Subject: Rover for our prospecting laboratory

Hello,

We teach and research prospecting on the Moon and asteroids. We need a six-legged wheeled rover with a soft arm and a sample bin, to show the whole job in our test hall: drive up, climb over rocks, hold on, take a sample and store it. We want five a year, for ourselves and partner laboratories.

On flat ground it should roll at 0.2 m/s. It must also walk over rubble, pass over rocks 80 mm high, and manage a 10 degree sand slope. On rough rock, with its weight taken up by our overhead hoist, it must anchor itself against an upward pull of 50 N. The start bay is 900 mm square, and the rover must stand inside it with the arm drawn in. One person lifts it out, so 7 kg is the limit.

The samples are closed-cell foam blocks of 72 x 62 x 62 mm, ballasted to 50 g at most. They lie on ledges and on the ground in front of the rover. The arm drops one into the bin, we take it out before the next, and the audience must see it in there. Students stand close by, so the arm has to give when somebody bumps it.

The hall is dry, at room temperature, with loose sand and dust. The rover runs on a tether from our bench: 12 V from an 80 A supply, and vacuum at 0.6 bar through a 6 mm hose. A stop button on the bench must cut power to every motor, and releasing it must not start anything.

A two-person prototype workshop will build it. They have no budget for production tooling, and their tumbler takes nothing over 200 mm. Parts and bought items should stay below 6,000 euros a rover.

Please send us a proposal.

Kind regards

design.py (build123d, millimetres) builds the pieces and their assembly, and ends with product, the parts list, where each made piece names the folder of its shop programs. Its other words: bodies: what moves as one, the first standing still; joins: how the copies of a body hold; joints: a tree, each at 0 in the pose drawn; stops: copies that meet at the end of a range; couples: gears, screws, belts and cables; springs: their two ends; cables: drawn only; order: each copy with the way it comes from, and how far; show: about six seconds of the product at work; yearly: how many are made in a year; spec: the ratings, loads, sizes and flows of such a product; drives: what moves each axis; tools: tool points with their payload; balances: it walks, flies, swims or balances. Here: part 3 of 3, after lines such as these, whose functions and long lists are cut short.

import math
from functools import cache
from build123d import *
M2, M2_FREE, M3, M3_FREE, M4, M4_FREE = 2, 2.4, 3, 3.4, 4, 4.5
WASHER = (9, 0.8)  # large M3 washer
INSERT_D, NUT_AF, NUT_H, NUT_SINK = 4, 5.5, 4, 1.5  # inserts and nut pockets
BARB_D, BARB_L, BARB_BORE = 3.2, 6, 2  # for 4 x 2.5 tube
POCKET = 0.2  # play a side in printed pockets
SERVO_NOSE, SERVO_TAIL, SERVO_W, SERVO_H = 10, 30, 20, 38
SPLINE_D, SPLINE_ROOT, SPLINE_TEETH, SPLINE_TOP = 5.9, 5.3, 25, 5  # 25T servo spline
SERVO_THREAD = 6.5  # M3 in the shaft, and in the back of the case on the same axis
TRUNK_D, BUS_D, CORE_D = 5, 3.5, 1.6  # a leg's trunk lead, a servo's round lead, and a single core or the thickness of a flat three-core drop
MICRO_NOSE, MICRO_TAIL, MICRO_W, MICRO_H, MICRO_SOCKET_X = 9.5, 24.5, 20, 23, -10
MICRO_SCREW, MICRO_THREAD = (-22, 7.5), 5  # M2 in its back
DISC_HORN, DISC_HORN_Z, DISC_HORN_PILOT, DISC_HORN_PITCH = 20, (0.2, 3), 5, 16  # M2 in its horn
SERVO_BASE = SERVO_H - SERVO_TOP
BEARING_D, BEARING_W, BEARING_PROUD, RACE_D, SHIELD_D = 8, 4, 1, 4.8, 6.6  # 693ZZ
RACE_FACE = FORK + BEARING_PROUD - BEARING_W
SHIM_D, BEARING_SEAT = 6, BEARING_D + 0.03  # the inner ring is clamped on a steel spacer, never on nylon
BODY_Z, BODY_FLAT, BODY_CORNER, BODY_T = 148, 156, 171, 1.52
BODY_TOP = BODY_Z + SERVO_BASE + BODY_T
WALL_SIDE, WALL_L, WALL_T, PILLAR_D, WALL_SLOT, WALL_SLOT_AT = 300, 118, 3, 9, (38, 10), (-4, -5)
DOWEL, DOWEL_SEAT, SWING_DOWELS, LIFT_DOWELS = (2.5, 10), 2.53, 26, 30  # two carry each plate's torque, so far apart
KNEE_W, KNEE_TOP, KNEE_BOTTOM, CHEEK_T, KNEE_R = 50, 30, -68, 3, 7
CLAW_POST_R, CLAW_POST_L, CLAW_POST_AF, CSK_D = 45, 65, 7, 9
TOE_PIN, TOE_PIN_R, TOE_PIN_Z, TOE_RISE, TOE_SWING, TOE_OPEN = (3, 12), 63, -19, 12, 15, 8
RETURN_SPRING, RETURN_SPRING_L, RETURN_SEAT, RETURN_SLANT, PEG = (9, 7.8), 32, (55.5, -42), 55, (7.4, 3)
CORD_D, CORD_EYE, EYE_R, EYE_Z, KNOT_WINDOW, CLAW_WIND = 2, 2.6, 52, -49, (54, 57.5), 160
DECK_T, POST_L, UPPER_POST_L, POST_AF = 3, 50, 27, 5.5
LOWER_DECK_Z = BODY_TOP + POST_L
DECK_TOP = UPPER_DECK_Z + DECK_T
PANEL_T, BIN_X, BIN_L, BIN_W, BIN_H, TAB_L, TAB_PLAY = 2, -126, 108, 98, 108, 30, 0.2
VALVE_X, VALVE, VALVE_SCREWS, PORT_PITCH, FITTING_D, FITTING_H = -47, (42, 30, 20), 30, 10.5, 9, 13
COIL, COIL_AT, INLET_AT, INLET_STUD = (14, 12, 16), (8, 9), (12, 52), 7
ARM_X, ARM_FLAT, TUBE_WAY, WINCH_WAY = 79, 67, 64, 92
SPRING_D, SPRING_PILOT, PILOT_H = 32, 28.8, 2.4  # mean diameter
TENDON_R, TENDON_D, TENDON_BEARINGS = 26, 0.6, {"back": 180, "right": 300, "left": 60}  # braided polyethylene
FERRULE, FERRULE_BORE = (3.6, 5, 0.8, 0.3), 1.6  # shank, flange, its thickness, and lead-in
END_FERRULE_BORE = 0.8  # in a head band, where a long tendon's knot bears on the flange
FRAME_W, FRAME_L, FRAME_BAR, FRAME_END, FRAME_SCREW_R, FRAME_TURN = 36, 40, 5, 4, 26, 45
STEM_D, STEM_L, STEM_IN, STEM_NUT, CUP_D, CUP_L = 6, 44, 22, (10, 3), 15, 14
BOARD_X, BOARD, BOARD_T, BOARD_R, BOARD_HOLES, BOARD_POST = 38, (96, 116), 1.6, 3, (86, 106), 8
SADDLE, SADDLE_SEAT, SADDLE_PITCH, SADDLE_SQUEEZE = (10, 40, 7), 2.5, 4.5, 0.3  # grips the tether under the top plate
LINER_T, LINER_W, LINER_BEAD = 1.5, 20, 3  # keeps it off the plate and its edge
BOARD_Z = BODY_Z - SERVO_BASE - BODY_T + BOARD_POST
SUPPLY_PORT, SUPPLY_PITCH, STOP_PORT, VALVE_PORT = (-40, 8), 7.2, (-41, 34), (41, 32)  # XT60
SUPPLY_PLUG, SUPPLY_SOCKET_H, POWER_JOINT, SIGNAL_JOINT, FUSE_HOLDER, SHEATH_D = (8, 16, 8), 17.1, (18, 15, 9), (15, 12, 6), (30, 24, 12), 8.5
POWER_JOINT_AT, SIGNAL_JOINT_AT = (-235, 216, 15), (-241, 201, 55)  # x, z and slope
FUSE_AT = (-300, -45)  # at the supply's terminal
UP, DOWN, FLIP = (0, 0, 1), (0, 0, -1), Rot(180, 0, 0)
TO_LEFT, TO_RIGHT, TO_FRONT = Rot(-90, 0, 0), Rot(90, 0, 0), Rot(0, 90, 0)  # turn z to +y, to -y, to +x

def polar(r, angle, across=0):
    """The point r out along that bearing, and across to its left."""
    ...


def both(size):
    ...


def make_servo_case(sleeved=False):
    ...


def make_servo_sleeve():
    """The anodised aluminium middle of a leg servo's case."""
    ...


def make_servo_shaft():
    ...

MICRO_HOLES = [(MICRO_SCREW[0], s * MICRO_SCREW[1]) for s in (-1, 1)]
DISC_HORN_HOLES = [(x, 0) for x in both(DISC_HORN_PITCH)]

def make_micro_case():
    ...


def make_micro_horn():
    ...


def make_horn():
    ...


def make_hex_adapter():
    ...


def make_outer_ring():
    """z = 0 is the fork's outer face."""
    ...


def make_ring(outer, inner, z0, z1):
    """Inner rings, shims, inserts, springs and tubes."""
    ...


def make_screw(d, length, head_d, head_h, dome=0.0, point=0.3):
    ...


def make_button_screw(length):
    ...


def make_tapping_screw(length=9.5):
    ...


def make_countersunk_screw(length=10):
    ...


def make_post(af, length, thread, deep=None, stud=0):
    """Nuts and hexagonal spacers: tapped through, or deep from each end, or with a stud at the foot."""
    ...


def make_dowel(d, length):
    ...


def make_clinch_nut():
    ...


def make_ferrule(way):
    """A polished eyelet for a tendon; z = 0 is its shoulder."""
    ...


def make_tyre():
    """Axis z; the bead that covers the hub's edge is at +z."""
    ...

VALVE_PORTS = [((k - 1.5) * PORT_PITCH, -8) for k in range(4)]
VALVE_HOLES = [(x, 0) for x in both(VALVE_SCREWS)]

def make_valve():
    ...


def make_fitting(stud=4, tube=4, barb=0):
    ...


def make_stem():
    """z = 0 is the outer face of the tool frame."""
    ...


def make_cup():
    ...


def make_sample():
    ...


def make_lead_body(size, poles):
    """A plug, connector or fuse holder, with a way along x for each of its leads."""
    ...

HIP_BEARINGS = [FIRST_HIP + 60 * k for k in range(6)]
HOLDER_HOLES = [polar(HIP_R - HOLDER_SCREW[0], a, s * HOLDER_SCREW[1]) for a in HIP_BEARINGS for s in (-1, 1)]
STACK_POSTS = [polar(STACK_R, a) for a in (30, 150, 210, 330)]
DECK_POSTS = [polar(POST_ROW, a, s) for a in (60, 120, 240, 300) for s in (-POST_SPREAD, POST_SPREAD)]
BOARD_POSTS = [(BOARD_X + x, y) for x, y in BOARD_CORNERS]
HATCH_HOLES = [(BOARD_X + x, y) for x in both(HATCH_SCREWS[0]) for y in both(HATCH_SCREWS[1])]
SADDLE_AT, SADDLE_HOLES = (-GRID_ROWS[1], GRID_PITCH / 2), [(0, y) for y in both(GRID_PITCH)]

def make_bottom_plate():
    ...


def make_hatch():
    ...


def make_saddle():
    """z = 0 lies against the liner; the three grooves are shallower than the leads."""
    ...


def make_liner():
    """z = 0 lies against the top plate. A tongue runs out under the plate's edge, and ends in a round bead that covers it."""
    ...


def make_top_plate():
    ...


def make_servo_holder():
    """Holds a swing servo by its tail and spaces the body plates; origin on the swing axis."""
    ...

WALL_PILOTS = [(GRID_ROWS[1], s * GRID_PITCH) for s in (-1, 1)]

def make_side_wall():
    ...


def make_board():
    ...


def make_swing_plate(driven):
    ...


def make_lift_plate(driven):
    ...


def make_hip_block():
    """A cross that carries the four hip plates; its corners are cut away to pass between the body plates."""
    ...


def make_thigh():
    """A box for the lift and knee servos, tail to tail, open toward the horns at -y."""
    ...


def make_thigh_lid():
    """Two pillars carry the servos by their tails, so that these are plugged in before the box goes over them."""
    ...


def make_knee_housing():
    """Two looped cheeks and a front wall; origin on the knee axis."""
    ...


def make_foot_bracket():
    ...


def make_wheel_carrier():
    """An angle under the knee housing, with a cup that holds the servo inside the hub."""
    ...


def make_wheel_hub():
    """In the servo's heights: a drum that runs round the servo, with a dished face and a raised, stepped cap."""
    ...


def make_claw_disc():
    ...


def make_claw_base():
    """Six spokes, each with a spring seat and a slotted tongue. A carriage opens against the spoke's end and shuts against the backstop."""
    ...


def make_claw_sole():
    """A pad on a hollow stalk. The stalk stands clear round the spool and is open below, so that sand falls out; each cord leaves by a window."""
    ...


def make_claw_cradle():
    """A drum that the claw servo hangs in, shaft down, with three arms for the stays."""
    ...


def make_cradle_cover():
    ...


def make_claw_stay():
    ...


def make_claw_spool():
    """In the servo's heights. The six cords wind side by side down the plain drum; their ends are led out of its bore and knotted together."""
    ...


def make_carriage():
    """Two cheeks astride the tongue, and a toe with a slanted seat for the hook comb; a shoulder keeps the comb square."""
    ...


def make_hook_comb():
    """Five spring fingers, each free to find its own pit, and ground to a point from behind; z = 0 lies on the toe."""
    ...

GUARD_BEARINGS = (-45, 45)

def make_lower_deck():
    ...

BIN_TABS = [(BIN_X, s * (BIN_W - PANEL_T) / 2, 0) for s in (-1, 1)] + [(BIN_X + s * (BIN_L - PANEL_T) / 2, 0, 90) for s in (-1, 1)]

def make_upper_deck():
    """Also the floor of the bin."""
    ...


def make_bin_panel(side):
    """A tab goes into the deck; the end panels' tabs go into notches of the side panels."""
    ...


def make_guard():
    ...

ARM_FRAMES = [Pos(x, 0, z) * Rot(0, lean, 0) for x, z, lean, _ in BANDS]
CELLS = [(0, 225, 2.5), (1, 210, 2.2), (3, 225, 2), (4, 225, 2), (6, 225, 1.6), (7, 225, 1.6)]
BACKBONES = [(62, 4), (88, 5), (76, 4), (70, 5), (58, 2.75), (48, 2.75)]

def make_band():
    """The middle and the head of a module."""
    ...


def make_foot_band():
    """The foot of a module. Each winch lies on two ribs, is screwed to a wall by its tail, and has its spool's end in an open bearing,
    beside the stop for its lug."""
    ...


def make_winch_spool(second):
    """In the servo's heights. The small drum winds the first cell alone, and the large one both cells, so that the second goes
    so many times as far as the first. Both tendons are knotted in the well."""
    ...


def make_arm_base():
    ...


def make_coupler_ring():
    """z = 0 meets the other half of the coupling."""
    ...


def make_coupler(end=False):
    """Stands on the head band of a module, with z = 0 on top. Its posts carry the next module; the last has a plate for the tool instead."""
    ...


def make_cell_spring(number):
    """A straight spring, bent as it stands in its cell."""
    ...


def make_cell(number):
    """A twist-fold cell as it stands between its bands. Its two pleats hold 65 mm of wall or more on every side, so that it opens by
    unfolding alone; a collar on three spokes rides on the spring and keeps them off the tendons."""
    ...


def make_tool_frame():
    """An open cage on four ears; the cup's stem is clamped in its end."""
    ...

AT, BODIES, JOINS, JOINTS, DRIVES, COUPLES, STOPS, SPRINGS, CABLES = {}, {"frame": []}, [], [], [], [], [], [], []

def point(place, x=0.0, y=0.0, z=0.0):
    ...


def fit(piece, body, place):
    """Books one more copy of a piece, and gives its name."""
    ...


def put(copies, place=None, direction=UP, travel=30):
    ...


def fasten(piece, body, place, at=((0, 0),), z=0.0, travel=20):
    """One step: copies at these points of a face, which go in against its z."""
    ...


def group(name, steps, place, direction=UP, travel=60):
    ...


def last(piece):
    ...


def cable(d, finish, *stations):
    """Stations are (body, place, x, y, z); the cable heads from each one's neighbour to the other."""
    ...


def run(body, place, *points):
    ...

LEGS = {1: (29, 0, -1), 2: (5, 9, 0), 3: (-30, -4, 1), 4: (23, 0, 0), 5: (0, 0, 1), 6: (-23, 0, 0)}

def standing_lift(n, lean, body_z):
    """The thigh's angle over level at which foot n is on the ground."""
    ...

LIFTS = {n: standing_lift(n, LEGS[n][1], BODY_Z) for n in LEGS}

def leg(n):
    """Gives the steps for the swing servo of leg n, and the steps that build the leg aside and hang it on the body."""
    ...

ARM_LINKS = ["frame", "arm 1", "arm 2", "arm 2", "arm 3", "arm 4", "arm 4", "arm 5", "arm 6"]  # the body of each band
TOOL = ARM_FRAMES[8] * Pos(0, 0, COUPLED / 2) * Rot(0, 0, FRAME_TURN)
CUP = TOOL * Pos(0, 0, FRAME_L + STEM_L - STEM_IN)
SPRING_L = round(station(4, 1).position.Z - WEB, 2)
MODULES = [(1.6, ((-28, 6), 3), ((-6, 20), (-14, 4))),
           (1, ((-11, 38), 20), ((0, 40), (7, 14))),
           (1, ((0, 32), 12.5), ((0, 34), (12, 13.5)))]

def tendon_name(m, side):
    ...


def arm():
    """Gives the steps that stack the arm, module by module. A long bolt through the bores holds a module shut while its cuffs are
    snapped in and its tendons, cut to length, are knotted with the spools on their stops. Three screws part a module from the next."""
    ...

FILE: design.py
ON_TETHER = {"Supply plug": Pos(BOARD_X + SUPPLY_PORT[0], SUPPLY_PORT[1], BOARD_Z + BOARD_T + SUPPLY_SOCKET_H + SUPPLY_PLUG[0] / 2) * TO_FRONT,
             **{piece: Pos(x, SADDLE_AT[1], z) * Rot(0, slope, 0) for piece, (x, z, slope) in (("Signal connector", SIGNAL_JOINT_AT), ("Power connector", POWER_JOINT_AT))},
             "Tether fuse": Pos(*FUSE_AT, FUSE_HOLDER[2] / 2) * Rot(0, 0, 90)}


def rover():
    """Gives the whole order of assembly."""
    floor, top, body = Pos(0, 0, BODY_Z - SERVO_BASE), Pos(0, 0, BODY_TOP), Pos(0, 0, BODY_Z)
    under, wall = floor * Pos(0, 0, -BODY_T) * FLIP, Rot(0, 0, WALL_SIDE) * body
    wall_holes = [polar(x, WALL_SIDE, y) for x, y in WALL_PILOTS]

    def from_below(at):
        return [(x, -y) for x, y in at]

    legs = [leg(n) for n in LEGS]
    arm_steps = arm()
    order = [put(fit("Bottom plate", "frame", floor * Pos(0, 0, -BODY_T))), fasten("Clinch nut", "frame", floor, HATCH_HOLES)]
    JOINS.extend([name, "Bottom plate-1", "press"] for name in order[-1]["put"])
    order += [*[step for mount, _ in legs for step in mount], put(fit("Side wall", "frame", wall), body),
              fasten("Tapping screw", "frame", under, from_below(HOLDER_HOLES + wall_holes))]

    posts, saddle, hatch = DECK_POSTS + STACK_POSTS, top * Pos(*SADDLE_AT, -BODY_T - LINER_T), floor * Pos(0, 0, -2 * BODY_T)
    order += group("top plate", [put(fit("Top plate", "frame", top * Pos(0, 0, -BODY_T))), fasten("Deck post", "frame", top, posts),
                                 fasten("Plate screw", "frame", top * Pos(0, 0, -BODY_T) * FLIP, from_below(posts)),
                                 put(fit("Tether liner", "frame", saddle * Pos(0, 0, LINER_T)), saddle, DOWN),
                                 put(fit("Tether saddle", "frame", saddle), saddle, DOWN), fasten("Nut", "frame", saddle * FLIP, SADDLE_HOLES, SADDLE_SEAT),
                                 fasten("Plate screw", "frame", saddle, SADDLE_HOLES, LINER_T + BODY_T)], body)
    order += [fasten("Tapping screw", "frame", top, HOLDER_HOLES), fasten("Wall washer", "frame", top, wall_holes),
              fasten("Tapping screw", "frame", top, wall_holes, WASHER[1]), *[step for _, hang in legs for step in hang]]
    order += group("board", [put(fit("Board hatch", "frame", hatch)), fasten("Board spacer", "frame", hatch, BOARD_POSTS, BODY_T),
                             fasten("Board screw", "frame", hatch * FLIP, from_below(BOARD_POSTS)), fasten("Controller board", "frame", Pos(BOARD_X, 0, BOARD_Z)),
                             fasten("Board screw", "frame", Pos(0, 0, BOARD_Z + BOARD_T), BOARD_POSTS)], body, DOWN)
    order.append(fasten("Board screw", "frame", hatch * FLIP, from_below(HATCH_HOLES)))
    order += [put(fit(piece, "frame", place), body, UP, 15) for piece, place in ON_TETHER.items()]

    lower, deck = Pos(0, 0, LOWER_DECK_Z + DECK_T), Pos(0, 0, DECK_TOP)
    order += [fasten("Lower deck", "frame", lower, z=-DECK_T), fasten("Plate screw", "frame", lower, DECK_POSTS), fasten("Upper post", "frame", lower, STACK_POSTS)]
    valve = deck * Pos(VALVE_X, 0, 0)
    upper = [put(fit("Upper deck", "frame", deck * Pos(0, 0, -DECK_T))), fasten("Vacuum valve", "frame", valve),
             fasten("Plate screw", "frame", valve * Pos(0, 0, -DECK_T) * FLIP, VALVE_HOLES),
             fasten("Push-in fitting", "frame", valve, VALVE_PORTS, VALVE[2]), fasten("Push-in fitting", "frame", valve, [COIL_AT], VALVE[2] + COIL[2]),
             fasten("Hose inlet", "frame", deck, [INLET_AT]), fasten("Inlet nut", "frame", deck * Pos(*INLET_AT, -DECK_T) * FLIP, travel=10), *arm_steps]
    order += [*group("upper deck", upper, deck), fasten("Plate screw", "frame", deck, STACK_POSTS, travel=12)]

    walls = []
    for x, y, turn in BIN_TABS[2:] + BIN_TABS[:2]:
        outward = math.degrees(math.atan2(y, x - BIN_X)) + 90
        face = deck * Pos(x, y, 0) * Rot(0, 0, outward) * TO_RIGHT
        walls.append((fit("Bin end" if turn else "Bin side", "frame", face * Pos(0, 0, -PANEL_T / 2)), face))
        JOINS.append([walls[-1][0], "Upper deck-1", "glue"])
    JOINS.extend([end, side, "glue"] for end, _ in walls[:2] for side, _ in walls[2:])
    order += group("bin", [put(walls[0][0]), put(walls[2][0], walls[2][1]), put(walls[1][0], walls[3][1]), put(walls[3][0], walls[3][1])], deck)
    for bearing in GUARD_BEARINGS:
        face = lower * Pos(ARM_X, 0, 0) * Rot(0, 0, bearing + 90) * TO_RIGHT
        order.append(fasten("Guard", "frame", face, z=ARM_FLAT))
        JOINS.append([last("Guard"), "Upper deck-1", "glue"])  # it only stands on the lower deck, so that the upper one lifts off
    order.append(fasten("Sample", "arm 6", CUP * Rot(0, 0, -FRAME_TURN), [(3, 0)], CUP_L))  # closed-cell foam, on the tool only while the vacuum is on
    return order


ORDER = rover()


def tether():
    """The leads and hoses that leave to the left, and the vacuum's way to the cup."""
    world, plug = Pos(), BOARD_Z + BOARD_T + 2
    poles = [(SUPPLY_PORT[0], SUPPLY_PORT[1] + y) for y in both(SUPPLY_PITCH)]

    def through(piece, size, y=0.0):
        return run("frame", ON_TETHER[piece], *[(x, y, 0) for x in (size[0] / 2 + 2, size[0] / 2, -size[0] / 2, -size[0] / 2 - 2)])

    # From the connectors to the supply the three leads lie in one sheath; most of its length is left out
    sheath = [(-256, 14, 204), (-255, 14, 181), (-260, 14, 155), (-268, 14, 128), (-285, 14, 50), (-296, 8, 14), (FUSE_AT[0], -6, FUSE_HOLDER[2] / 2), (FUSE_AT[0], -14, FUSE_HOLDER[2] / 2)]
    cable(SHEATH_D, "black plastic", *run("frame", world, *sheath))
    for k, (colour, (x, y)) in enumerate(zip(("black plastic", "red plastic", "grey plastic"), [*poles, STOP_PORT])):
        x, high, lane, (u, v) = BOARD_X + x, BODY_Z + 15.5, 99.5 + 4 * k, polar(2, 240 - 120 * k)
        groove, gripped = SADDLE_AT[1] + (k - 1) * SADDLE_PITCH, BODY_TOP - BODY_T - LINER_T - (BUS_D - SADDLE_SQUEEZE) / 2
        if k < 2:
            aside = (k - 0.5) * SUPPLY_PITCH
            start = [*through("Supply plug", SUPPLY_PLUG, aside)[1:], *run("frame", world, (x - 4 + 4 * k, y + 10, high + 12), (4 * k - 7, 42, high + 8))]
            joined = [*run("frame", world, (-165, groove, 160), (-188, groove, 166), (-212, SADDLE_AT[1] + aside, 192)), *through("Power connector", POWER_JOINT, aside),
                      *run("frame", world, (-254, SADDLE_AT[1] + aside / 2, 216))]
        else:
            start = run("frame", world, (x, y, plug), (x, y, plug + 10), (4 * k - 6, y + 14, high))
            joined = [*run("frame", world, (-172, groove, 152), (-200, groove, 151), (-222, groove, 171)), *through("Signal connector", SIGNAL_JOINT),
                      *run("frame", world, (-251, SADDLE_AT[1], 210))]
        supply = through("Tether fuse", FUSE_HOLDER) if k == 1 else run("frame", world, *[(FUSE_AT[0] + (k - 1) * (FUSE_HOLDER[1] / 2 + BUS_D), FUSE_AT[1] + y, BUS_D / 2) for y in (15, -17)])
        cable(BUS_D, colour, *start,
              *run("frame", world, (4 * k - 8, 62 + 2 * k, high), (-22, 72 + 4 * k, high), (-62, 72 + 4 * k, high),
                   *[(*polar(lane, HIP_BEARINGS[5], across), high) for across in (-18, 0, 22)], (-118, groove + 1, high + 0.5),
                   *[(SADDLE_AT[0] + x, groove, gripped) for x in (8, 5, -5, -8)]),
              *joined, *run("frame", world, *[(x + u, y + v, z) for x, y, z in sheath[:-3]], *[(x + u, y, z + v) for x, y, z in sheath[-3:]]), *supply)
    cable(6, "white plastic", *run("frame", world, (*INLET_AT, DECK_TOP + 3), (*INLET_AT, DECK_TOP + 13), (*INLET_AT, DECK_TOP + 18), (INLET_AT[0] + 6, 38, 294), (14, 0, 301), (0, -55, 298), (2, -92, 272), (-8, -122, 253), (-47, -155, 237),
                                   (-78, -195, 206), (-101, -230, 184), (-137, -290, 160), (-213, -340, 123)))
    ports = [(VALVE_X + x, y, DECK_TOP + VALVE[2] + 3) for x, y in VALVE_PORTS]
    feed = (VALVE_X + COIL_AT[0], COIL_AT[1], DECK_TOP + VALVE[2] + COIL[2] + 3)

    def rising(port):
        return port, (*port[:2], port[2] + 10), (*port[:2], port[2] + 15)

    cable(4, "clear", *run("frame", world, (*INLET_AT, DECK_TOP - INLET_STUD - BARB_L), (*INLET_AT, DECK_TOP - 16), (6, 38, DECK_TOP - 23), (-10, 6, DECK_TOP - 12), (-10, 3, DECK_TOP), (-12, 4, 300), (-26, 7, 320), *rising(feed)[::-1]))
    # The cup's tube slides through the arm, out of a loop under the decks that holds enough for the arm's full length
    loop = [(0, -10, 192), (11, -3, 180), (26, 14, 179), (32, 45, 189), (47, 57, 194), (68, 57, 190), (84, 40, 186), (87, 14, 195)]
    cable(4, "clear", *run("frame", world, *rising(ports[3]), (-20, -7, 302), (-10, -4, 286), (-8, -3, DECK_TOP - 2), (-8, -3, LOWER_DECK_Z), *loop, (ARM_X - 1, 0, LOWER_DECK_Z), (ARM_X, 0, DECK_TOP)),
          *[(body, frame, 0, 0, 0) for body, frame in zip(ARM_LINKS, ARM_FRAMES)], *run("arm 6", TOOL, (0, 0, 0), (0, 0, FRAME_L - STEM_IN - BARB_L)))
    for k, port in enumerate(ports[:3]):  # vent, blow-off and gauge lines to the bench
        cable(4, "clear", *run("frame", world, *rising(port), (port[0], 6 + 2 * k, 308 + 5 * k), (-58, 40, 296 + 5 * k), (-66, 62, 278 + 5 * k), (-100, 72, 262 + 5 * k), (-190, 62, 240 + 4 * k),
                               (-267, 40, 209 + 10 * k), (-355, 30 + 10 * k, 150 + 32 * k)))
    x, y = BOARD_X + VALVE_PORT[0], VALVE_PORT[1]
    pair = [(x, y, plug), (x, y, plug + 10), (x - 20, y - 6, BODY_Z + 12), (10, 2, BODY_Z + 16), (-8, 0, BODY_Z + 45), (-13, 0, LOWER_DECK_Z), (-14, 0, DECK_TOP),
            (-17, 2, DECK_TOP + 10), (VALVE_X + VALVE[0] / 2, 6, DECK_TOP + 14)]
    for colour, aside in (("red plastic", 0.8), ("black plastic", -0.8)):
        cable(1.4, colour, *run("frame", world, *[(x, y + aside, z) for x, y, z in pair]))


tether()

CLAWS, WHEELS = [n for n in LEGS if not LEGS[n][2]], [n for n in LEGS if LEGS[n][2]]


def each(axis, legs, value):
    return {f"{axis} {n}": value for n in legs}


def stance(legs, lift, lean):
    """These legs' thighs at that angle over level, and their shins at that outward lean."""
    return {name: round(value, 1) for n in legs for name, value in ((f"lift {n}", lift - LIFTS[n]), (f"knee {n}", lean - LEGS[n][1] - lift + LIFTS[n]))}


def tendons(*modules):
    return {tendon_name(m, side): tilt for m, tilts in enumerate(modules) for side, tilt in zip(TENDON_BEARINGS, tilts)}


# The rover stands as drawn only on all six feet, where no lift servo holds more than 0.6 N m. On three it tucks them in under the knees:
# a lift servo then holds 0.9 to 1.1 N m, and up to 1.45 of its rated 1.5 at the end of a stride, on loose sand or on a 10 degree slope.
WHEEL_TUCK, CLAW_TUCK, STEP_UP, ROLL_WAY = -11, -1.5, 15, HIP_BEARINGS[0]
WHEEL_LIFT, CLAW_LIFT = standing_lift(WHEELS[0], WHEEL_TUCK, BODY_Z), standing_lift(CLAWS[0], CLAW_TUCK, BODY_Z)
WHEELS_DOWN, WHEELS_UP = stance(WHEELS, WHEEL_LIFT, WHEEL_TUCK), stance(WHEELS, WHEEL_LIFT + STEP_UP, WHEEL_TUCK + STEP_UP)
CLAWS_DOWN, CLAWS_UP = stance(CLAWS, CLAW_LIFT, CLAW_TUCK), stance(CLAWS, CLAW_LIFT + STEP_UP, CLAW_TUCK + STEP_UP)
RADIAL = {f"swing {n}": -LEGS[n][0] for n in CLAWS}
IN_LINE = {f"swing {n}": (ROLL_WAY - HIP_BEARINGS[n - 1] + 90) % 180 - 90 - LEGS[n][0] for n in WHEELS}
UPRIGHT, FOLDED = tendons((-14, 2, 1), (6, 20, 22), (16, 24, 26)), tendons(*[(0, 0, 0)] * 3)
SHOW = [{"move": WHEELS_DOWN | tendons((-2, 0, 2), (8, 4, 8), (8, 4, 8)), "seconds": 0.5},  # tuck the wheels in
        {"move": CLAWS_UP | RADIAL | tendons((-1, 0, 3), (18, 8, 16), (18, 8, 16)), "seconds": 0.5},  # step with the claws
        {"move": CLAWS_DOWN | tendons((2, 0, 3), (30, 12, 22), (30, 13, 22)), "seconds": 0.5},  # reach down and aside
        {"move": each("claw", CLAWS, CLAW_WIND), "seconds": 0.7},  # anchor
        {"move": UPRIGHT, "seconds": 1.2},  # lift the sample
        {"move": tendons((-27, -1, -6), (-11, 28, 27), (11, 33, 34)) | WHEELS_UP, "seconds": 1},  # hold it over the bin, where the valve lets it go
        {"move": IN_LINE, "seconds": 0.6},  # set the wheels in line
        {"move": WHEELS_DOWN | each("claw", CLAWS, 0) | UPRIGHT, "seconds": 0.7},
        {"move": CLAWS_UP, "seconds": 0.3},
        {"move": each("wheel", WHEELS, 360) | FOLDED, "seconds": 1.4, "steady": True}]  # roll

if __name__ == "__main__":
    assembly = Compound(children=[
        *[place * make_bottom_plate() for place in AT["Bottom plate"]],  # Bottom plate
        *[place * make_top_plate() for place in AT["Top plate"]],  # Top plate
        *[place * make_hatch() for place in AT["Board hatch"]],  # Board hatch
        *[place * make_saddle() for place in AT["Tether saddle"]],  # Tether saddle
        *[place * make_liner() for place in AT["Tether liner"]],  # Tether liner
        *[place * make_side_wall() for place in AT["Side wall"]],  # Side wall
        *[place * make_servo_holder() for place in AT["Servo holder"]],  # Servo holder
        *[place * make_board() for place in AT["Controller board"]],  # Controller board
        *[place * make_swing_plate(True) for place in AT["Swing drive plate"]],  # Swing drive plate
        *[place * make_swing_plate(False) for place in AT["Swing idler plate"]],  # Swing idler plate
        *[place * make_lift_plate(True) for place in AT["Lift drive plate"]],  # Lift drive plate
        *[place * make_lift_plate(False) for place in AT["Lift idler plate"]],  # Lift idler plate
        *[place * make_hip_block() for place in AT["Hip block"]],  # Hip block
        *[place * make_thigh() for place in AT["Thigh"]],  # Thigh
        *[place * make_thigh_lid() for place in AT["Thigh lid"]],  # Thigh lid
        *[place * make_knee_housing() for place in AT["Knee housing"]],  # Knee housing
        *[place * make_foot_bracket() for place in AT["Foot bracket"]],  # Foot bracket
        *[place * make_wheel_carrier() for place in AT["Wheel carrier"]],  # Wheel carrier
        *[place * make_wheel_hub() for place in AT["Wheel hub"]],  # Wheel hub
        *[place * make_claw_disc() for place in AT["Claw disc"]],  # Claw disc
        *[place * make_claw_base() for place in AT["Claw base"]],  # Claw base
        *[place * make_claw_cradle() for place in AT["Claw cradle"]],  # Claw cradle
        *[place * make_cradle_cover() for place in AT["Cradle cover"]],  # Cradle cover
        *[place * make_claw_sole() for place in AT["Claw sole"]],  # Claw sole
        *[place * make_claw_stay() for place in AT["Claw stay"]],  # Claw stay
        *[place * make_claw_spool() for place in AT["Claw spool"]],  # Claw spool
        *[place * make_carriage() for place in AT["Carriage"]],  # Carriage
        *[place * make_hook_comb() for place in AT["Hook comb"]],  # Hook comb
        *[place * make_ring(*RETURN_SPRING, 0, RETURN_SPRING_L) for place in AT["Return spring"]],  # Return spring
        *[place * make_lower_deck() for place in AT["Lower deck"]],  # Lower deck
        *[place * make_upper_deck() for place in AT["Upper deck"]],  # Upper deck
        *[place * make_bin_panel(True) for place in AT["Bin side"]],  # Bin side
        *[place * make_bin_panel(False) for place in AT["Bin end"]],  # Bin end
        *[place * make_guard() for place in AT["Guard"]],  # Guard
        *[place * make_arm_base() for place in AT["Arm base"]],  # Arm base
        *[place * make_foot_band() for place in AT["Blue band"]],  # Blue band
        *[place * make_foot_band() for place in AT["Orange band"]],  # Orange band
        *[place * make_band() for place in AT["Yellow band"]],  # Yellow band
        *[place * make_band() for place in AT["Cyan band"]],  # Cyan band
        *[place * make_band() for place in AT["Green band"]],  # Green band
        *[place * make_coupler() for place in AT["Grey coupler"]],  # Grey coupler
        *[place * make_coupler() for place in AT["Violet coupler"]],  # Violet coupler
        *[place * make_coupler_ring() for place in AT["Blue coupler"]],  # Blue coupler
        *[place * make_coupler(True) for place in AT["End coupler"]],  # End coupler
        *[place * make_winch_spool(MODULES[0][0]) for place in AT["Base winch spool"]],  # Base winch spool
        *[place * make_winch_spool(MODULES[1][0]) for place in AT["Winch spool"]],  # Winch spool
        *[place * make_cell(0) for place in AT["Cell A"]],  # Cell A
        *[place * make_cell(1) for place in AT["Cell B"]],  # Cell B
        *[place * make_cell(2) for place in AT["Cell C"]],  # Cell C
        *[place * make_cell(2) for place in AT["Cell D"]],  # Cell D
        *[place * make_cell(4) for place in AT["Cell E"]],  # Cell E
        *[place * make_cell(4) for place in AT["Cell F"]],  # Cell F
        *[place * make_cell_spring(0) for place in AT["Spring A"]],  # Spring A
        *[place * make_cell_spring(1) for place in AT["Spring B"]],  # Spring B
        *[place * make_cell_spring(2) for place in AT["Spring C"]],  # Spring C
        *[place * make_cell_spring(2) for place in AT["Spring D"]],  # Spring D
        *[place * make_ring(SPRING_D + CELLS[4][2], SPRING_D - CELLS[4][2], 0, SPRING_L) for place in AT["Spring E"]],  # Spring E
        *[place * make_ring(SPRING_D + CELLS[5][2], SPRING_D - CELLS[5][2], 0, SPRING_L) for place in AT["Arm spring"]],  # Arm spring
        *[place * make_tool_frame() for place in AT["Tool frame"]],  # Tool frame
        *[place * make_servo_case(True) for place in AT["Leg servo case"]],  # Leg servo case
        *[place * make_servo_sleeve() for place in AT["Leg servo sleeve"]],  # Leg servo sleeve
        *[place * make_servo_shaft() for place in AT["Leg servo shaft"]],  # Leg servo shaft
        *[place * make_servo_case() for place in AT["Winding servo case"]],  # Winding servo case
        *[place * make_servo_shaft() for place in AT["Winding servo shaft"]],  # Winding servo shaft
        *[place * make_micro_case() for place in AT["Base winch servo case"]],  # Base winch servo case
        *[place * make_micro_horn() for place in AT["Base winch servo horn"]],  # Base winch servo horn
        *[place * make_micro_case() for place in AT["Winch servo case"]],  # Winch servo case
        *[place * make_micro_horn() for place in AT["Winch servo horn"]],  # Winch servo horn
        *[place * make_horn() for place in AT["Servo horn"]],  # Servo horn
        *[place * make_hex_adapter() for place in AT["Hex adapter"]],  # Hex adapter
        *[place * make_outer_ring() for place in AT["Bearing outer ring"]],  # Bearing outer ring
        *[place * make_ring(RACE_D, M3, BEARING_PROUD - BEARING_W, BEARING_PROUD) for place in AT["Bearing inner ring"]],  # Bearing inner ring
        *[place * make_ring(SHIM_D, M3 + 0.1, 0, RACE_FACE - SERVO_BASE - BODY_T) for place in AT["Shim ring"]],  # Shim ring
        *[place * make_ring(SHIM_D, M3 + 0.1, 0, RACE_FACE - SERVO_BASE) for place in AT["Pivot spacer"]],  # Pivot spacer
        *[place * make_tyre() for place in AT["Tyre"]],  # Tyre
        *[place * make_dowel(*TOE_PIN) for place in AT["Carriage pin"]],  # Carriage pin
        *[place * make_dowel(*DOWEL) for place in AT["Hip dowel"]],  # Hip dowel
        *[place * make_ferrule(FERRULE_BORE) for place in AT["Ferrule"]],  # Ferrule
        *[place * make_ferrule(END_FERRULE_BORE) for place in AT["End ferrule"]],  # End ferrule
        *[place * make_clinch_nut() for place in AT["Clinch nut"]],  # Clinch nut
        *[place * make_valve() for place in AT["Vacuum valve"]],  # Vacuum valve
        *[place * make_fitting() for place in AT["Push-in fitting"]],  # Push-in fitting
        *[place * make_fitting(INLET_STUD, 6, BARB_L) for place in AT["Hose inlet"]],  # Hose inlet
        *[place * make_post(8, 2.7, 5) for place in AT["Inlet nut"]],  # Inlet nut
        *[place * make_stem() for place in AT["Cup stem"]],  # Cup stem
        *[place * make_post(*STEM_NUT, STEM_D) for place in AT["Stem nut"]],  # Stem nut
        *[place * make_cup() for place in AT["Suction cup"]],  # Suction cup
        *[place * make_lead_body(SUPPLY_PLUG, 2) for place in AT["Supply plug"]],  # Supply plug
        *[place * make_lead_body(POWER_JOINT, 2) for place in AT["Power connector"]],  # Power connector
        *[place * make_lead_body(SIGNAL_JOINT, 1) for place in AT["Signal connector"]],  # Signal connector
        *[place * make_lead_body(FUSE_HOLDER, 1) for place in AT["Tether fuse"]],  # Tether fuse
        *[place * make_sample() for place in AT["Sample"]],  # Sample
        *[place * make_post(POST_AF, POST_L, M3, 10) for place in AT["Deck post"]],  # Deck post
        *[place * make_post(POST_AF, UPPER_POST_L, M3, 10, 10) for place in AT["Upper post"]],  # Upper post
        *[place * make_post(CLAW_POST_AF, CLAW_POST_L, M4, 10) for place in AT["Claw post"]],  # Claw post
        *[place * make_post(POST_AF, BOARD_POST, M3) for place in AT["Board spacer"]],  # Board spacer
        *[place * make_ring(INSERT_D, M3, -CHEEK_T, 0) for place in AT["Threaded insert"]],  # Threaded insert
        *[place * make_post(NUT_AF, NUT_H, M3) for place in AT["Nut"]],  # Nut
        *[place * make_ring(WASHER[0], M3 + POCKET, 0, WASHER[1]) for place in AT["Wall washer"]],  # Wall washer
        *[place * make_tapping_screw() for place in AT["Tapping screw"]],  # Tapping screw
        *[place * make_tapping_screw(13) for place in AT["Hip screw"]],  # Hip screw
        *[place * make_screw(2.2, 9.5, 4.2, 1.8, 0.7, 1.8) for place in AT["Small tapping screw"]],  # Small tapping screw
        *[place * make_screw(M2, 4, 4, 1.6, 0.8, 0.24) for place in AT["Spool screw"]],  # Spool screw
        *[place * make_screw(M2, 6, 4, 1.6, 0.8, 0.24) for place in AT["Winch screw"]],  # Winch screw
        *[place * make_button_screw(5) for place in AT["Board screw"]],  # Board screw
        *[place * make_button_screw(6) for place in AT["Horn screw, thread lock"]],  # Horn screw, thread lock
        *[place * make_button_screw(10) for place in AT["Plate screw"]],  # Plate screw
        *[place * make_button_screw(12) for place in AT["Pivot screw, thread lock"]],  # Pivot screw, thread lock
        *[place * make_button_screw(16) for place in AT["Shaft screw, thread lock"]],  # Shaft screw, thread lock
        *[place * make_button_screw(20) for place in AT["Base screw"]],  # Base screw
        *[place * make_screw(M3, 8, 5.6, 2.4, 1.2) for place in AT["Foot screw"]],  # Foot screw
        *[place * make_screw(M4, 10, 7, 4, 0.3) for place in AT["Claw post screw"]],  # Claw post screw
        *[place * make_countersunk_screw() for place in AT["Disc screw"]],  # Disc screw
    ])

NYLON, SHEET, WHITE, BLACK, ANODISED = "PA12", "aluminium 5052-H32", "white plastic", "black plastic", "#1c1c1e anodised"
LEG_SERVO = "bus servo 40 x 20 x 39, 12 V 3 A stalled, 4.4 N m, 45 rpm, coreless motor, 1:345 steel gears, 12-bit magnetic encoder, two ball bearings"
WINDING_SERVO = "continuous-turn bus servo 40 x 20 x 39, 12 V 2.7 A stalled, 2.9 N m, 45 rpm, 1:345 steel gears, 12-bit magnetic encoder, two ball bearings"
BASE_MICRO_SERVO = "micro bus servo 34 x 20 x 26, 12 V 0.9 A stalled, 1.4 N m, 50 rpm, 1:400 steel gears, metal case, 12-bit absolute encoder, disc horn"
MICRO_SERVO = "micro bus servo 34 x 20 x 26, 12 V 0.9 A stalled, 1.0 N m, 70 rpm, 1:288 steel gears, 12-bit absolute encoder, disc horn"
BEARING = "ball bearing 693ZZ 3 x 8 x 4"


def made(folder, material, finish, **more):
    return {"folder": folder, "material": material, "finish": finish, **more}


def bought(name, finish, grams, threads=(), **more):
    return {"bought": name, "finish": finish, "grams": grams, "material": "steel C45", **more} | ({"threads": threads} if threads else {})


def thread(d, pitch, start, length, male=False):
    return [{"male": male, "d": d, "pitch": pitch, "from": list(start), "to": [start[0], start[1], start[2] + length]}]


def coil_spring(number, grams):
    wire, (free, coils) = CELLS[number][2], BACKBONES[number]
    return bought(f"compression spring, wire {wire}, mean diameter {SPRING_D}, free length {free}, {coils} active coils, ends ground", "blackened steel", grams, material="spring steel")


def spacer(size, finish, grams, d, length, deep):
    pitch = 0.5 if d == M3 else 0.7
    return bought("hexagonal aluminium spacer " + size, finish, grams, thread(d, pitch, (0, 0, 0), deep) + thread(d, pitch, (0, 0, length), -deep), material="aluminium 6061-T6")


REAR_THREAD, SHAFT_THREAD = thread(M3, 0.5, (0, 0, -SERVO_H), SERVO_THREAD), thread(M3, 0.5, (0, 0, SPLINE_TOP), -SERVO_THREAD)

MICRO_THREADS = sum([thread(M2, 0.4, (*at, -MICRO_H), MICRO_THREAD) for at in MICRO_HOLES], [])
DISC_HORN_THREADS = sum([thread(M2, 0.4, (*at, DISC_HORN_Z[0]), DISC_HORN_Z[1] - DISC_HORN_Z[0]) for at in DISC_HORN_HOLES], [])
VALVE_THREADS = sum([thread(5, 0.8, (*at, VALVE[2]), -6) for at in VALVE_PORTS] + [thread(M3, 0.5, (*at, 0), 8) for at in VALVE_HOLES], thread(5, 0.8, (*COIL_AT, VALVE[2] + COIL[2]), -6))

product = {
    "name": "Six-legged walking and rolling prospecting robot with a folding arm",
    "yearly": 5,
    "pieces": {
        "Bottom plate": made("bottom_plate", SHEET, "aluminium"),
        "Top plate": made("top_plate", SHEET, "aluminium"),
        "Board hatch": made("board_hatch", SHEET, "aluminium"),
        "Tether saddle": made("tether_saddle", NYLON, BLACK),
        "Tether liner": made("tether_liner", NYLON, BLACK),
        "Side wall": made("side_wall", NYLON, WHITE),
        "Servo holder": made("servo_holder", NYLON, BLACK),
        "Controller board": made("controller_board", "FR4", "green plastic"),
        "Swing drive plate": made("swing_drive_plate", SHEET, ANODISED),
        "Swing idler plate": made("swing_idler_plate", SHEET, ANODISED),
        "Lift drive plate": made("lift_drive_plate", SHEET, ANODISED),
        "Lift idler plate": made("lift_idler_plate", SHEET, ANODISED),
        "Hip block": made("hip_block", NYLON, WHITE),
        "Thigh": made("thigh", NYLON, WHITE),
        "Thigh lid": made("thigh_lid", NYLON, WHITE),
        "Knee housing": made("knee_housing", NYLON, WHITE),
        "Foot bracket": made("foot_bracket", NYLON, WHITE),
        "Wheel carrier": made("wheel_carrier", NYLON, BLACK),
        "Wheel hub": made("wheel_hub", NYLON, BLACK),
        "Claw disc": made("claw_disc", SHEET, ANODISED),
        "Claw base": made("claw_base", NYLON, BLACK),
        "Claw cradle": made("claw_cradle", NYLON, BLACK),
        "Cradle cover": made("cradle_cover", NYLON, BLACK),
        "Claw sole": made("claw_sole", NYLON, BLACK),
        "Claw stay": made("claw_stay", SHEET, ANODISED),
        "Claw spool": made("claw_spool", NYLON, BLACK),
        "Carriage": made("carriage", NYLON, WHITE),
        "Hook comb": made("hook_comb", "stainless spring steel 301", "stainless steel"),
        "Return spring": made("return_spring", "stainless steel 304", "stainless steel"),
        "Lower deck": made("lower_deck", "acrylic", "clear"),
        "Upper deck": made("upper_deck", "acrylic", "clear"),
        "Bin side": made("bin_side", "acrylic", "clear"),
        "Bin end": made("bin_end", "acrylic", "clear"),
        "Guard": made("guard", "acrylic", "clear"),
        "Arm base": made("arm_base", NYLON, "#1f3d28 plastic"),
        "Blue band": made("foot_band", NYLON, "#3468a8 plastic"),
        "Orange band": made("foot_band", NYLON, "#f07a58 plastic"),
        "Yellow band": made("band", NYLON, "#ecd98a plastic"),
        "Cyan band": made("band", NYLON, "#3aa0c8 plastic"),
        "Green band": made("band", NYLON, "#c4e4b4 plastic"),
        "Grey coupler": made("coupler", NYLON, "#34385c plastic"),
        "Violet coupler": made("coupler", NYLON, "#5058c0 plastic"),
        "Blue coupler": made("coupler_ring", NYLON, "#3c4cac plastic"),
        "End coupler": made("end_coupler", NYLON, "#a04878 plastic"),
        "Base winch spool": made("base_winch_spool", NYLON, BLACK),
        "Winch spool": made("winch_spool", NYLON, BLACK),
        "Cell A": made("cell_a", "silicone", "#b02858 plastic", flexible=True),
        "Cell B": made("cell_b", "silicone", "#901838 plastic", flexible=True),
        "Cell C": made("cell_c", "silicone", "#4858b0 plastic", flexible=True),
        "Cell D": made("cell_c", "silicone", "#8890d0 plastic", flexible=True),
        "Cell E": made("cell_e", "silicone", "#283868 plastic", flexible=True),
        "Cell F": made("cell_e", "silicone", "#283868 plastic", flexible=True),
        "Spring A": coil_spring(0, 21),
        "Spring B": coil_spring(1, 19),
        "Spring C": coil_spring(2, 14),
        "Spring D": coil_spring(3, 16),
        "Spring E": made("spring_e", "spring steel", "blackened steel"),
        "Arm spring": made("arm_spring", "spring steel", "blackened steel"),
        "Tool frame": made("tool_frame", NYLON, "#8c2c5c plastic"),
        # A leg servo is bought whole: case, sleeve and shaft.
        "Leg servo case": bought(LEG_SERVO, BLACK, 51, REAR_THREAD, material="PA6-GF30"),
        "Leg servo sleeve": bought(LEG_SERVO, "#d8309c paint", 6.5, material="aluminium 6061-T6"),
        "Leg servo shaft": bought(LEG_SERVO, "steel", 2.5, SHAFT_THREAD),
        "Winding servo case": bought(WINDING_SERVO, BLACK, 52.5, REAR_THREAD, material="PA6-GF30"),
        "Winding servo shaft": bought(WINDING_SERVO, "steel", 2.5, SHAFT_THREAD),
        "Base winch servo case": bought(BASE_MICRO_SERVO, ANODISED, 34, MICRO_THREADS, material="aluminium 6061-T6"),
        "Base winch servo horn": bought(BASE_MICRO_SERVO, "aluminium", 2, DISC_HORN_THREADS, material="aluminium 6061-T6"),
        "Winch servo case": bought(MICRO_SERVO, BLACK, 21.5, MICRO_THREADS, material="PA6-GF30"),
        "Winch servo horn": bought(MICRO_SERVO, "aluminium", 2, DISC_HORN_THREADS, material="aluminium 6061-T6"),
        "Servo horn": bought("25T aluminium servo horn, single arm 20", ANODISED, 2.5, material="aluminium 6061-T6"),
        "Hex adapter": bought("25T spline to 12 mm hexagon adapter", "aluminium", 2.7, material="aluminium 6061-T6"),
        "Bearing outer ring": bought(BEARING, "steel", 0.5),
        "Bearing inner ring": bought(BEARING, "steel", 0.3),
        "Shim ring": bought("spacer washer 3 x 6 x 1.5", "steel", 0.2),
        "Pivot spacer": bought("steel spacer 3 x 6 x 3", "steel", 0.5),
        "Tyre": bought("tyre 100 x 44, chevron tread, for an 84 rim", "black rubber", 95, material="rubber NR"),
        "Carriage pin": {"bought": "ISO2338 3x12"},
        "Hip dowel": {"bought": "ISO2338 2.5x10", "finish": "blackened steel"},
        "Ferrule": bought("flanged wire-guide eyelet 3.6 x 1.6, polished", "chrome", 0.2, material="brass C360"),
        "End ferrule": bought("flanged wire-guide eyelet 3.6 x 0.8, polished", "chrome", 0.3, material="brass C360"),
        "Clinch nut": {"bought": "CLINCH M3"},
        "Vacuum valve": bought("3/2 solenoid valve block, 12 V 1 W, five M5 ports", WHITE, 48, VALVE_THREADS, material="acetal (POM)"),
        "Push-in fitting": bought("push-in fitting M5 for 4 mm tube", "#2838b8 plastic", 3, thread(5, 0.8, (0, 0, 0), -4, True), material="acetal (POM)"),
        "Hose inlet": bought("bulkhead fitting M5, push-in for 6 mm hose, barb for 4 mm tube", WHITE, 2, thread(5, 0.8, (0, 0, 0), -INLET_STUD, True), material="acetal (POM)"),
        "Inlet nut": {"bought": "ISO4035 M5"},
        "Cup stem": bought("suction cup holder M6 x 44, hollow, with a barb at each end", "chrome", 9, thread(STEM_D, 1, (0, 0, -STEM_IN), STEM_L, True), material="brass C360"),
        "Stem nut": {"bought": "ISO4035 M6"},
        "Suction cup": bought("bellows suction cup 15", WHITE, 0.7, material="silicone"),
        "Supply plug": bought("XT60 plug, female", "#f09018 plastic", 4, material="PA6"),
        "Power connector": bought("two-pole connector block, 32 A, for 4 mm2", WHITE, 5, material="PA6"),
        "Signal connector": bought("wire-to-wire signal connector, 2 mm pitch, mated pair", WHITE, 1, material="PA6"),
        "Tether fuse": bought("in-line blade fuse holder, sealed, with a 30 A fuse", BLACK, 12, material="PVC"),
        "Sample": bought("foam block, dummy sample", WHITE, 8, material="foam", prop=True),
        "Deck post": spacer("M3 x 50", "aluminium", 3.2, M3, POST_L, 10),
        "Upper post": bought("hexagonal aluminium spacer M3 x 27, male and female", "aluminium", 1.9, thread(M3, 0.5, (0, 0, UPPER_POST_L), -10) + thread(M3, 0.5, (0, 0, 0), -10, True), material="aluminium 6061-T6"),
        "Claw post": spacer("M4 x 65", "#6c6440 paint", 6.8, M4, CLAW_POST_L, 10),
        "Board spacer": bought("hexagonal brass spacer M3 x 8", "brass", 1.3, thread(M3, 0.5, (0, 0, 0), BOARD_POST), material="brass C360"),
        "Threaded insert": {"bought": "INSERT M3x3"},
        "Wall washer": bought("large washer M3, 9 x 0.8", "stainless steel", 0.3, material="stainless steel 304"),
        "Nut": {"bought": "ISO10511 M3"},
        # Screws in metal threads have a dry locking patch, since liquid thread lock would craze the acrylic
        "Tapping screw": {"bought": "TAPPING 2.9x9.5"},
        "Hip screw": {"bought": "TAPPING 2.9x13"},
        "Small tapping screw": {"bought": "TAPPING 2.2x9.5"},
        "Spool screw": {"bought": "ISO7045 M2x4"},
        "Winch screw": {"bought": "ISO7045 M2x6"},
        "Board screw": {"bought": "ISO7380 M3x5", "finish": "stainless steel"},
        "Horn screw, thread lock": {"bought": "ISO7380 M3x6", "finish": "stainless steel"},
        "Plate screw": {"bought": "ISO7380 M3x10", "finish": "stainless steel"},
        "Pivot screw, thread lock": {"bought": "ISO7380 M3x12", "finish": "stainless steel"},
        "Shaft screw, thread lock": {"bought": "ISO7380 M3x16", "finish": "stainless steel"},
        "Base screw": {"bought": "ISO7380 M3x20", "finish": "stainless steel"},
        "Foot screw": {"bought": "ISO7045 M3x8"},
        "Claw post screw": {"bought": "ISO4762 M4x10"},
        "Disc screw": {"bought": "ISO10642 M4x10", "finish": "stainless steel"},
    },
    "bodies": BODIES,
    "joins": JOINS,
    "joints": JOINTS,
    "drives": DRIVES,
    "couples": COUPLES,
    "stops": STOPS,
    "springs": SPRINGS,
    "tools": [{"on": "Suction cup-1", "at": point(CUP, z=CUP_L), "payload_kg": 0.05}],
    "balances": True,
    # 12 V from an 80 A bench supply, through the 30 A tether fuse at its plus terminal: sheathed red and black 4 mm2 leads to the XT60 plug J1, then
    # the board's 30 A main fuse. All 33 servos draw 27 A at their rating and 78 A stalled: the supply rides out such a peak, and a fuse opens
    # if it lasts or the tether is cut. The logic has a diode and a reservoir of its own.
    # Stop: relay K1 holds itself from the servo rail, through the bench's latching button on the grey lead at J9, and stays off when that is released.
    # The start button beside it charges the rail through R16 until K1 pulls in. The stop's other contacts open the start circuit and inhibit the supply.
    # Legs, 12 V behind K1: six branches of 11.7 A stalled, each with a 15 A fuse, a keyed 16 A plug (J2 to J7) and a trunk of 2 x 1.5 mm2 and data.
    # The swing servo has a red lead of its own; lift, knee and wheel or claw servo each have a drop from the trunk. No socket passes more than one servo's 3 A.
    # Arm, 12 V behind K1: three branches of 2.7 A stalled, each with a 3 A fuse, a keyed plug (J8, J12, J13) and three white 0.35 mm2 cores to a module's winches.
    # Every servo has its driver and magnetic encoder inside and answers on that bus; none has a brake.
    # 3.3 V, 0.1 A from the board's regulators: microcontroller, bus buffer, inertial sensor, and the RS-485 pair in the grey lead.
    # Vacuum valve, 12 V 0.1 A: switched by Q1, on the thin red and black pair at J10. White hose: vacuum from the bench.
    "cables": CABLES,
    "order": ORDER,
    "show": SHOW,
    "spec": {"grams": 5600,
             "volts": 12,
             # 0.6 bar of vacuum, not of pressure; only the cup's end of the way is listed
             "flows": [{"of": "air", "bar": 0.6, "in": point(CUP, z=CUP_L - 2), "out": point(TOOL, z=FRAME_L - STEM_IN + 1), "bore": BARB_BORE}]},
}
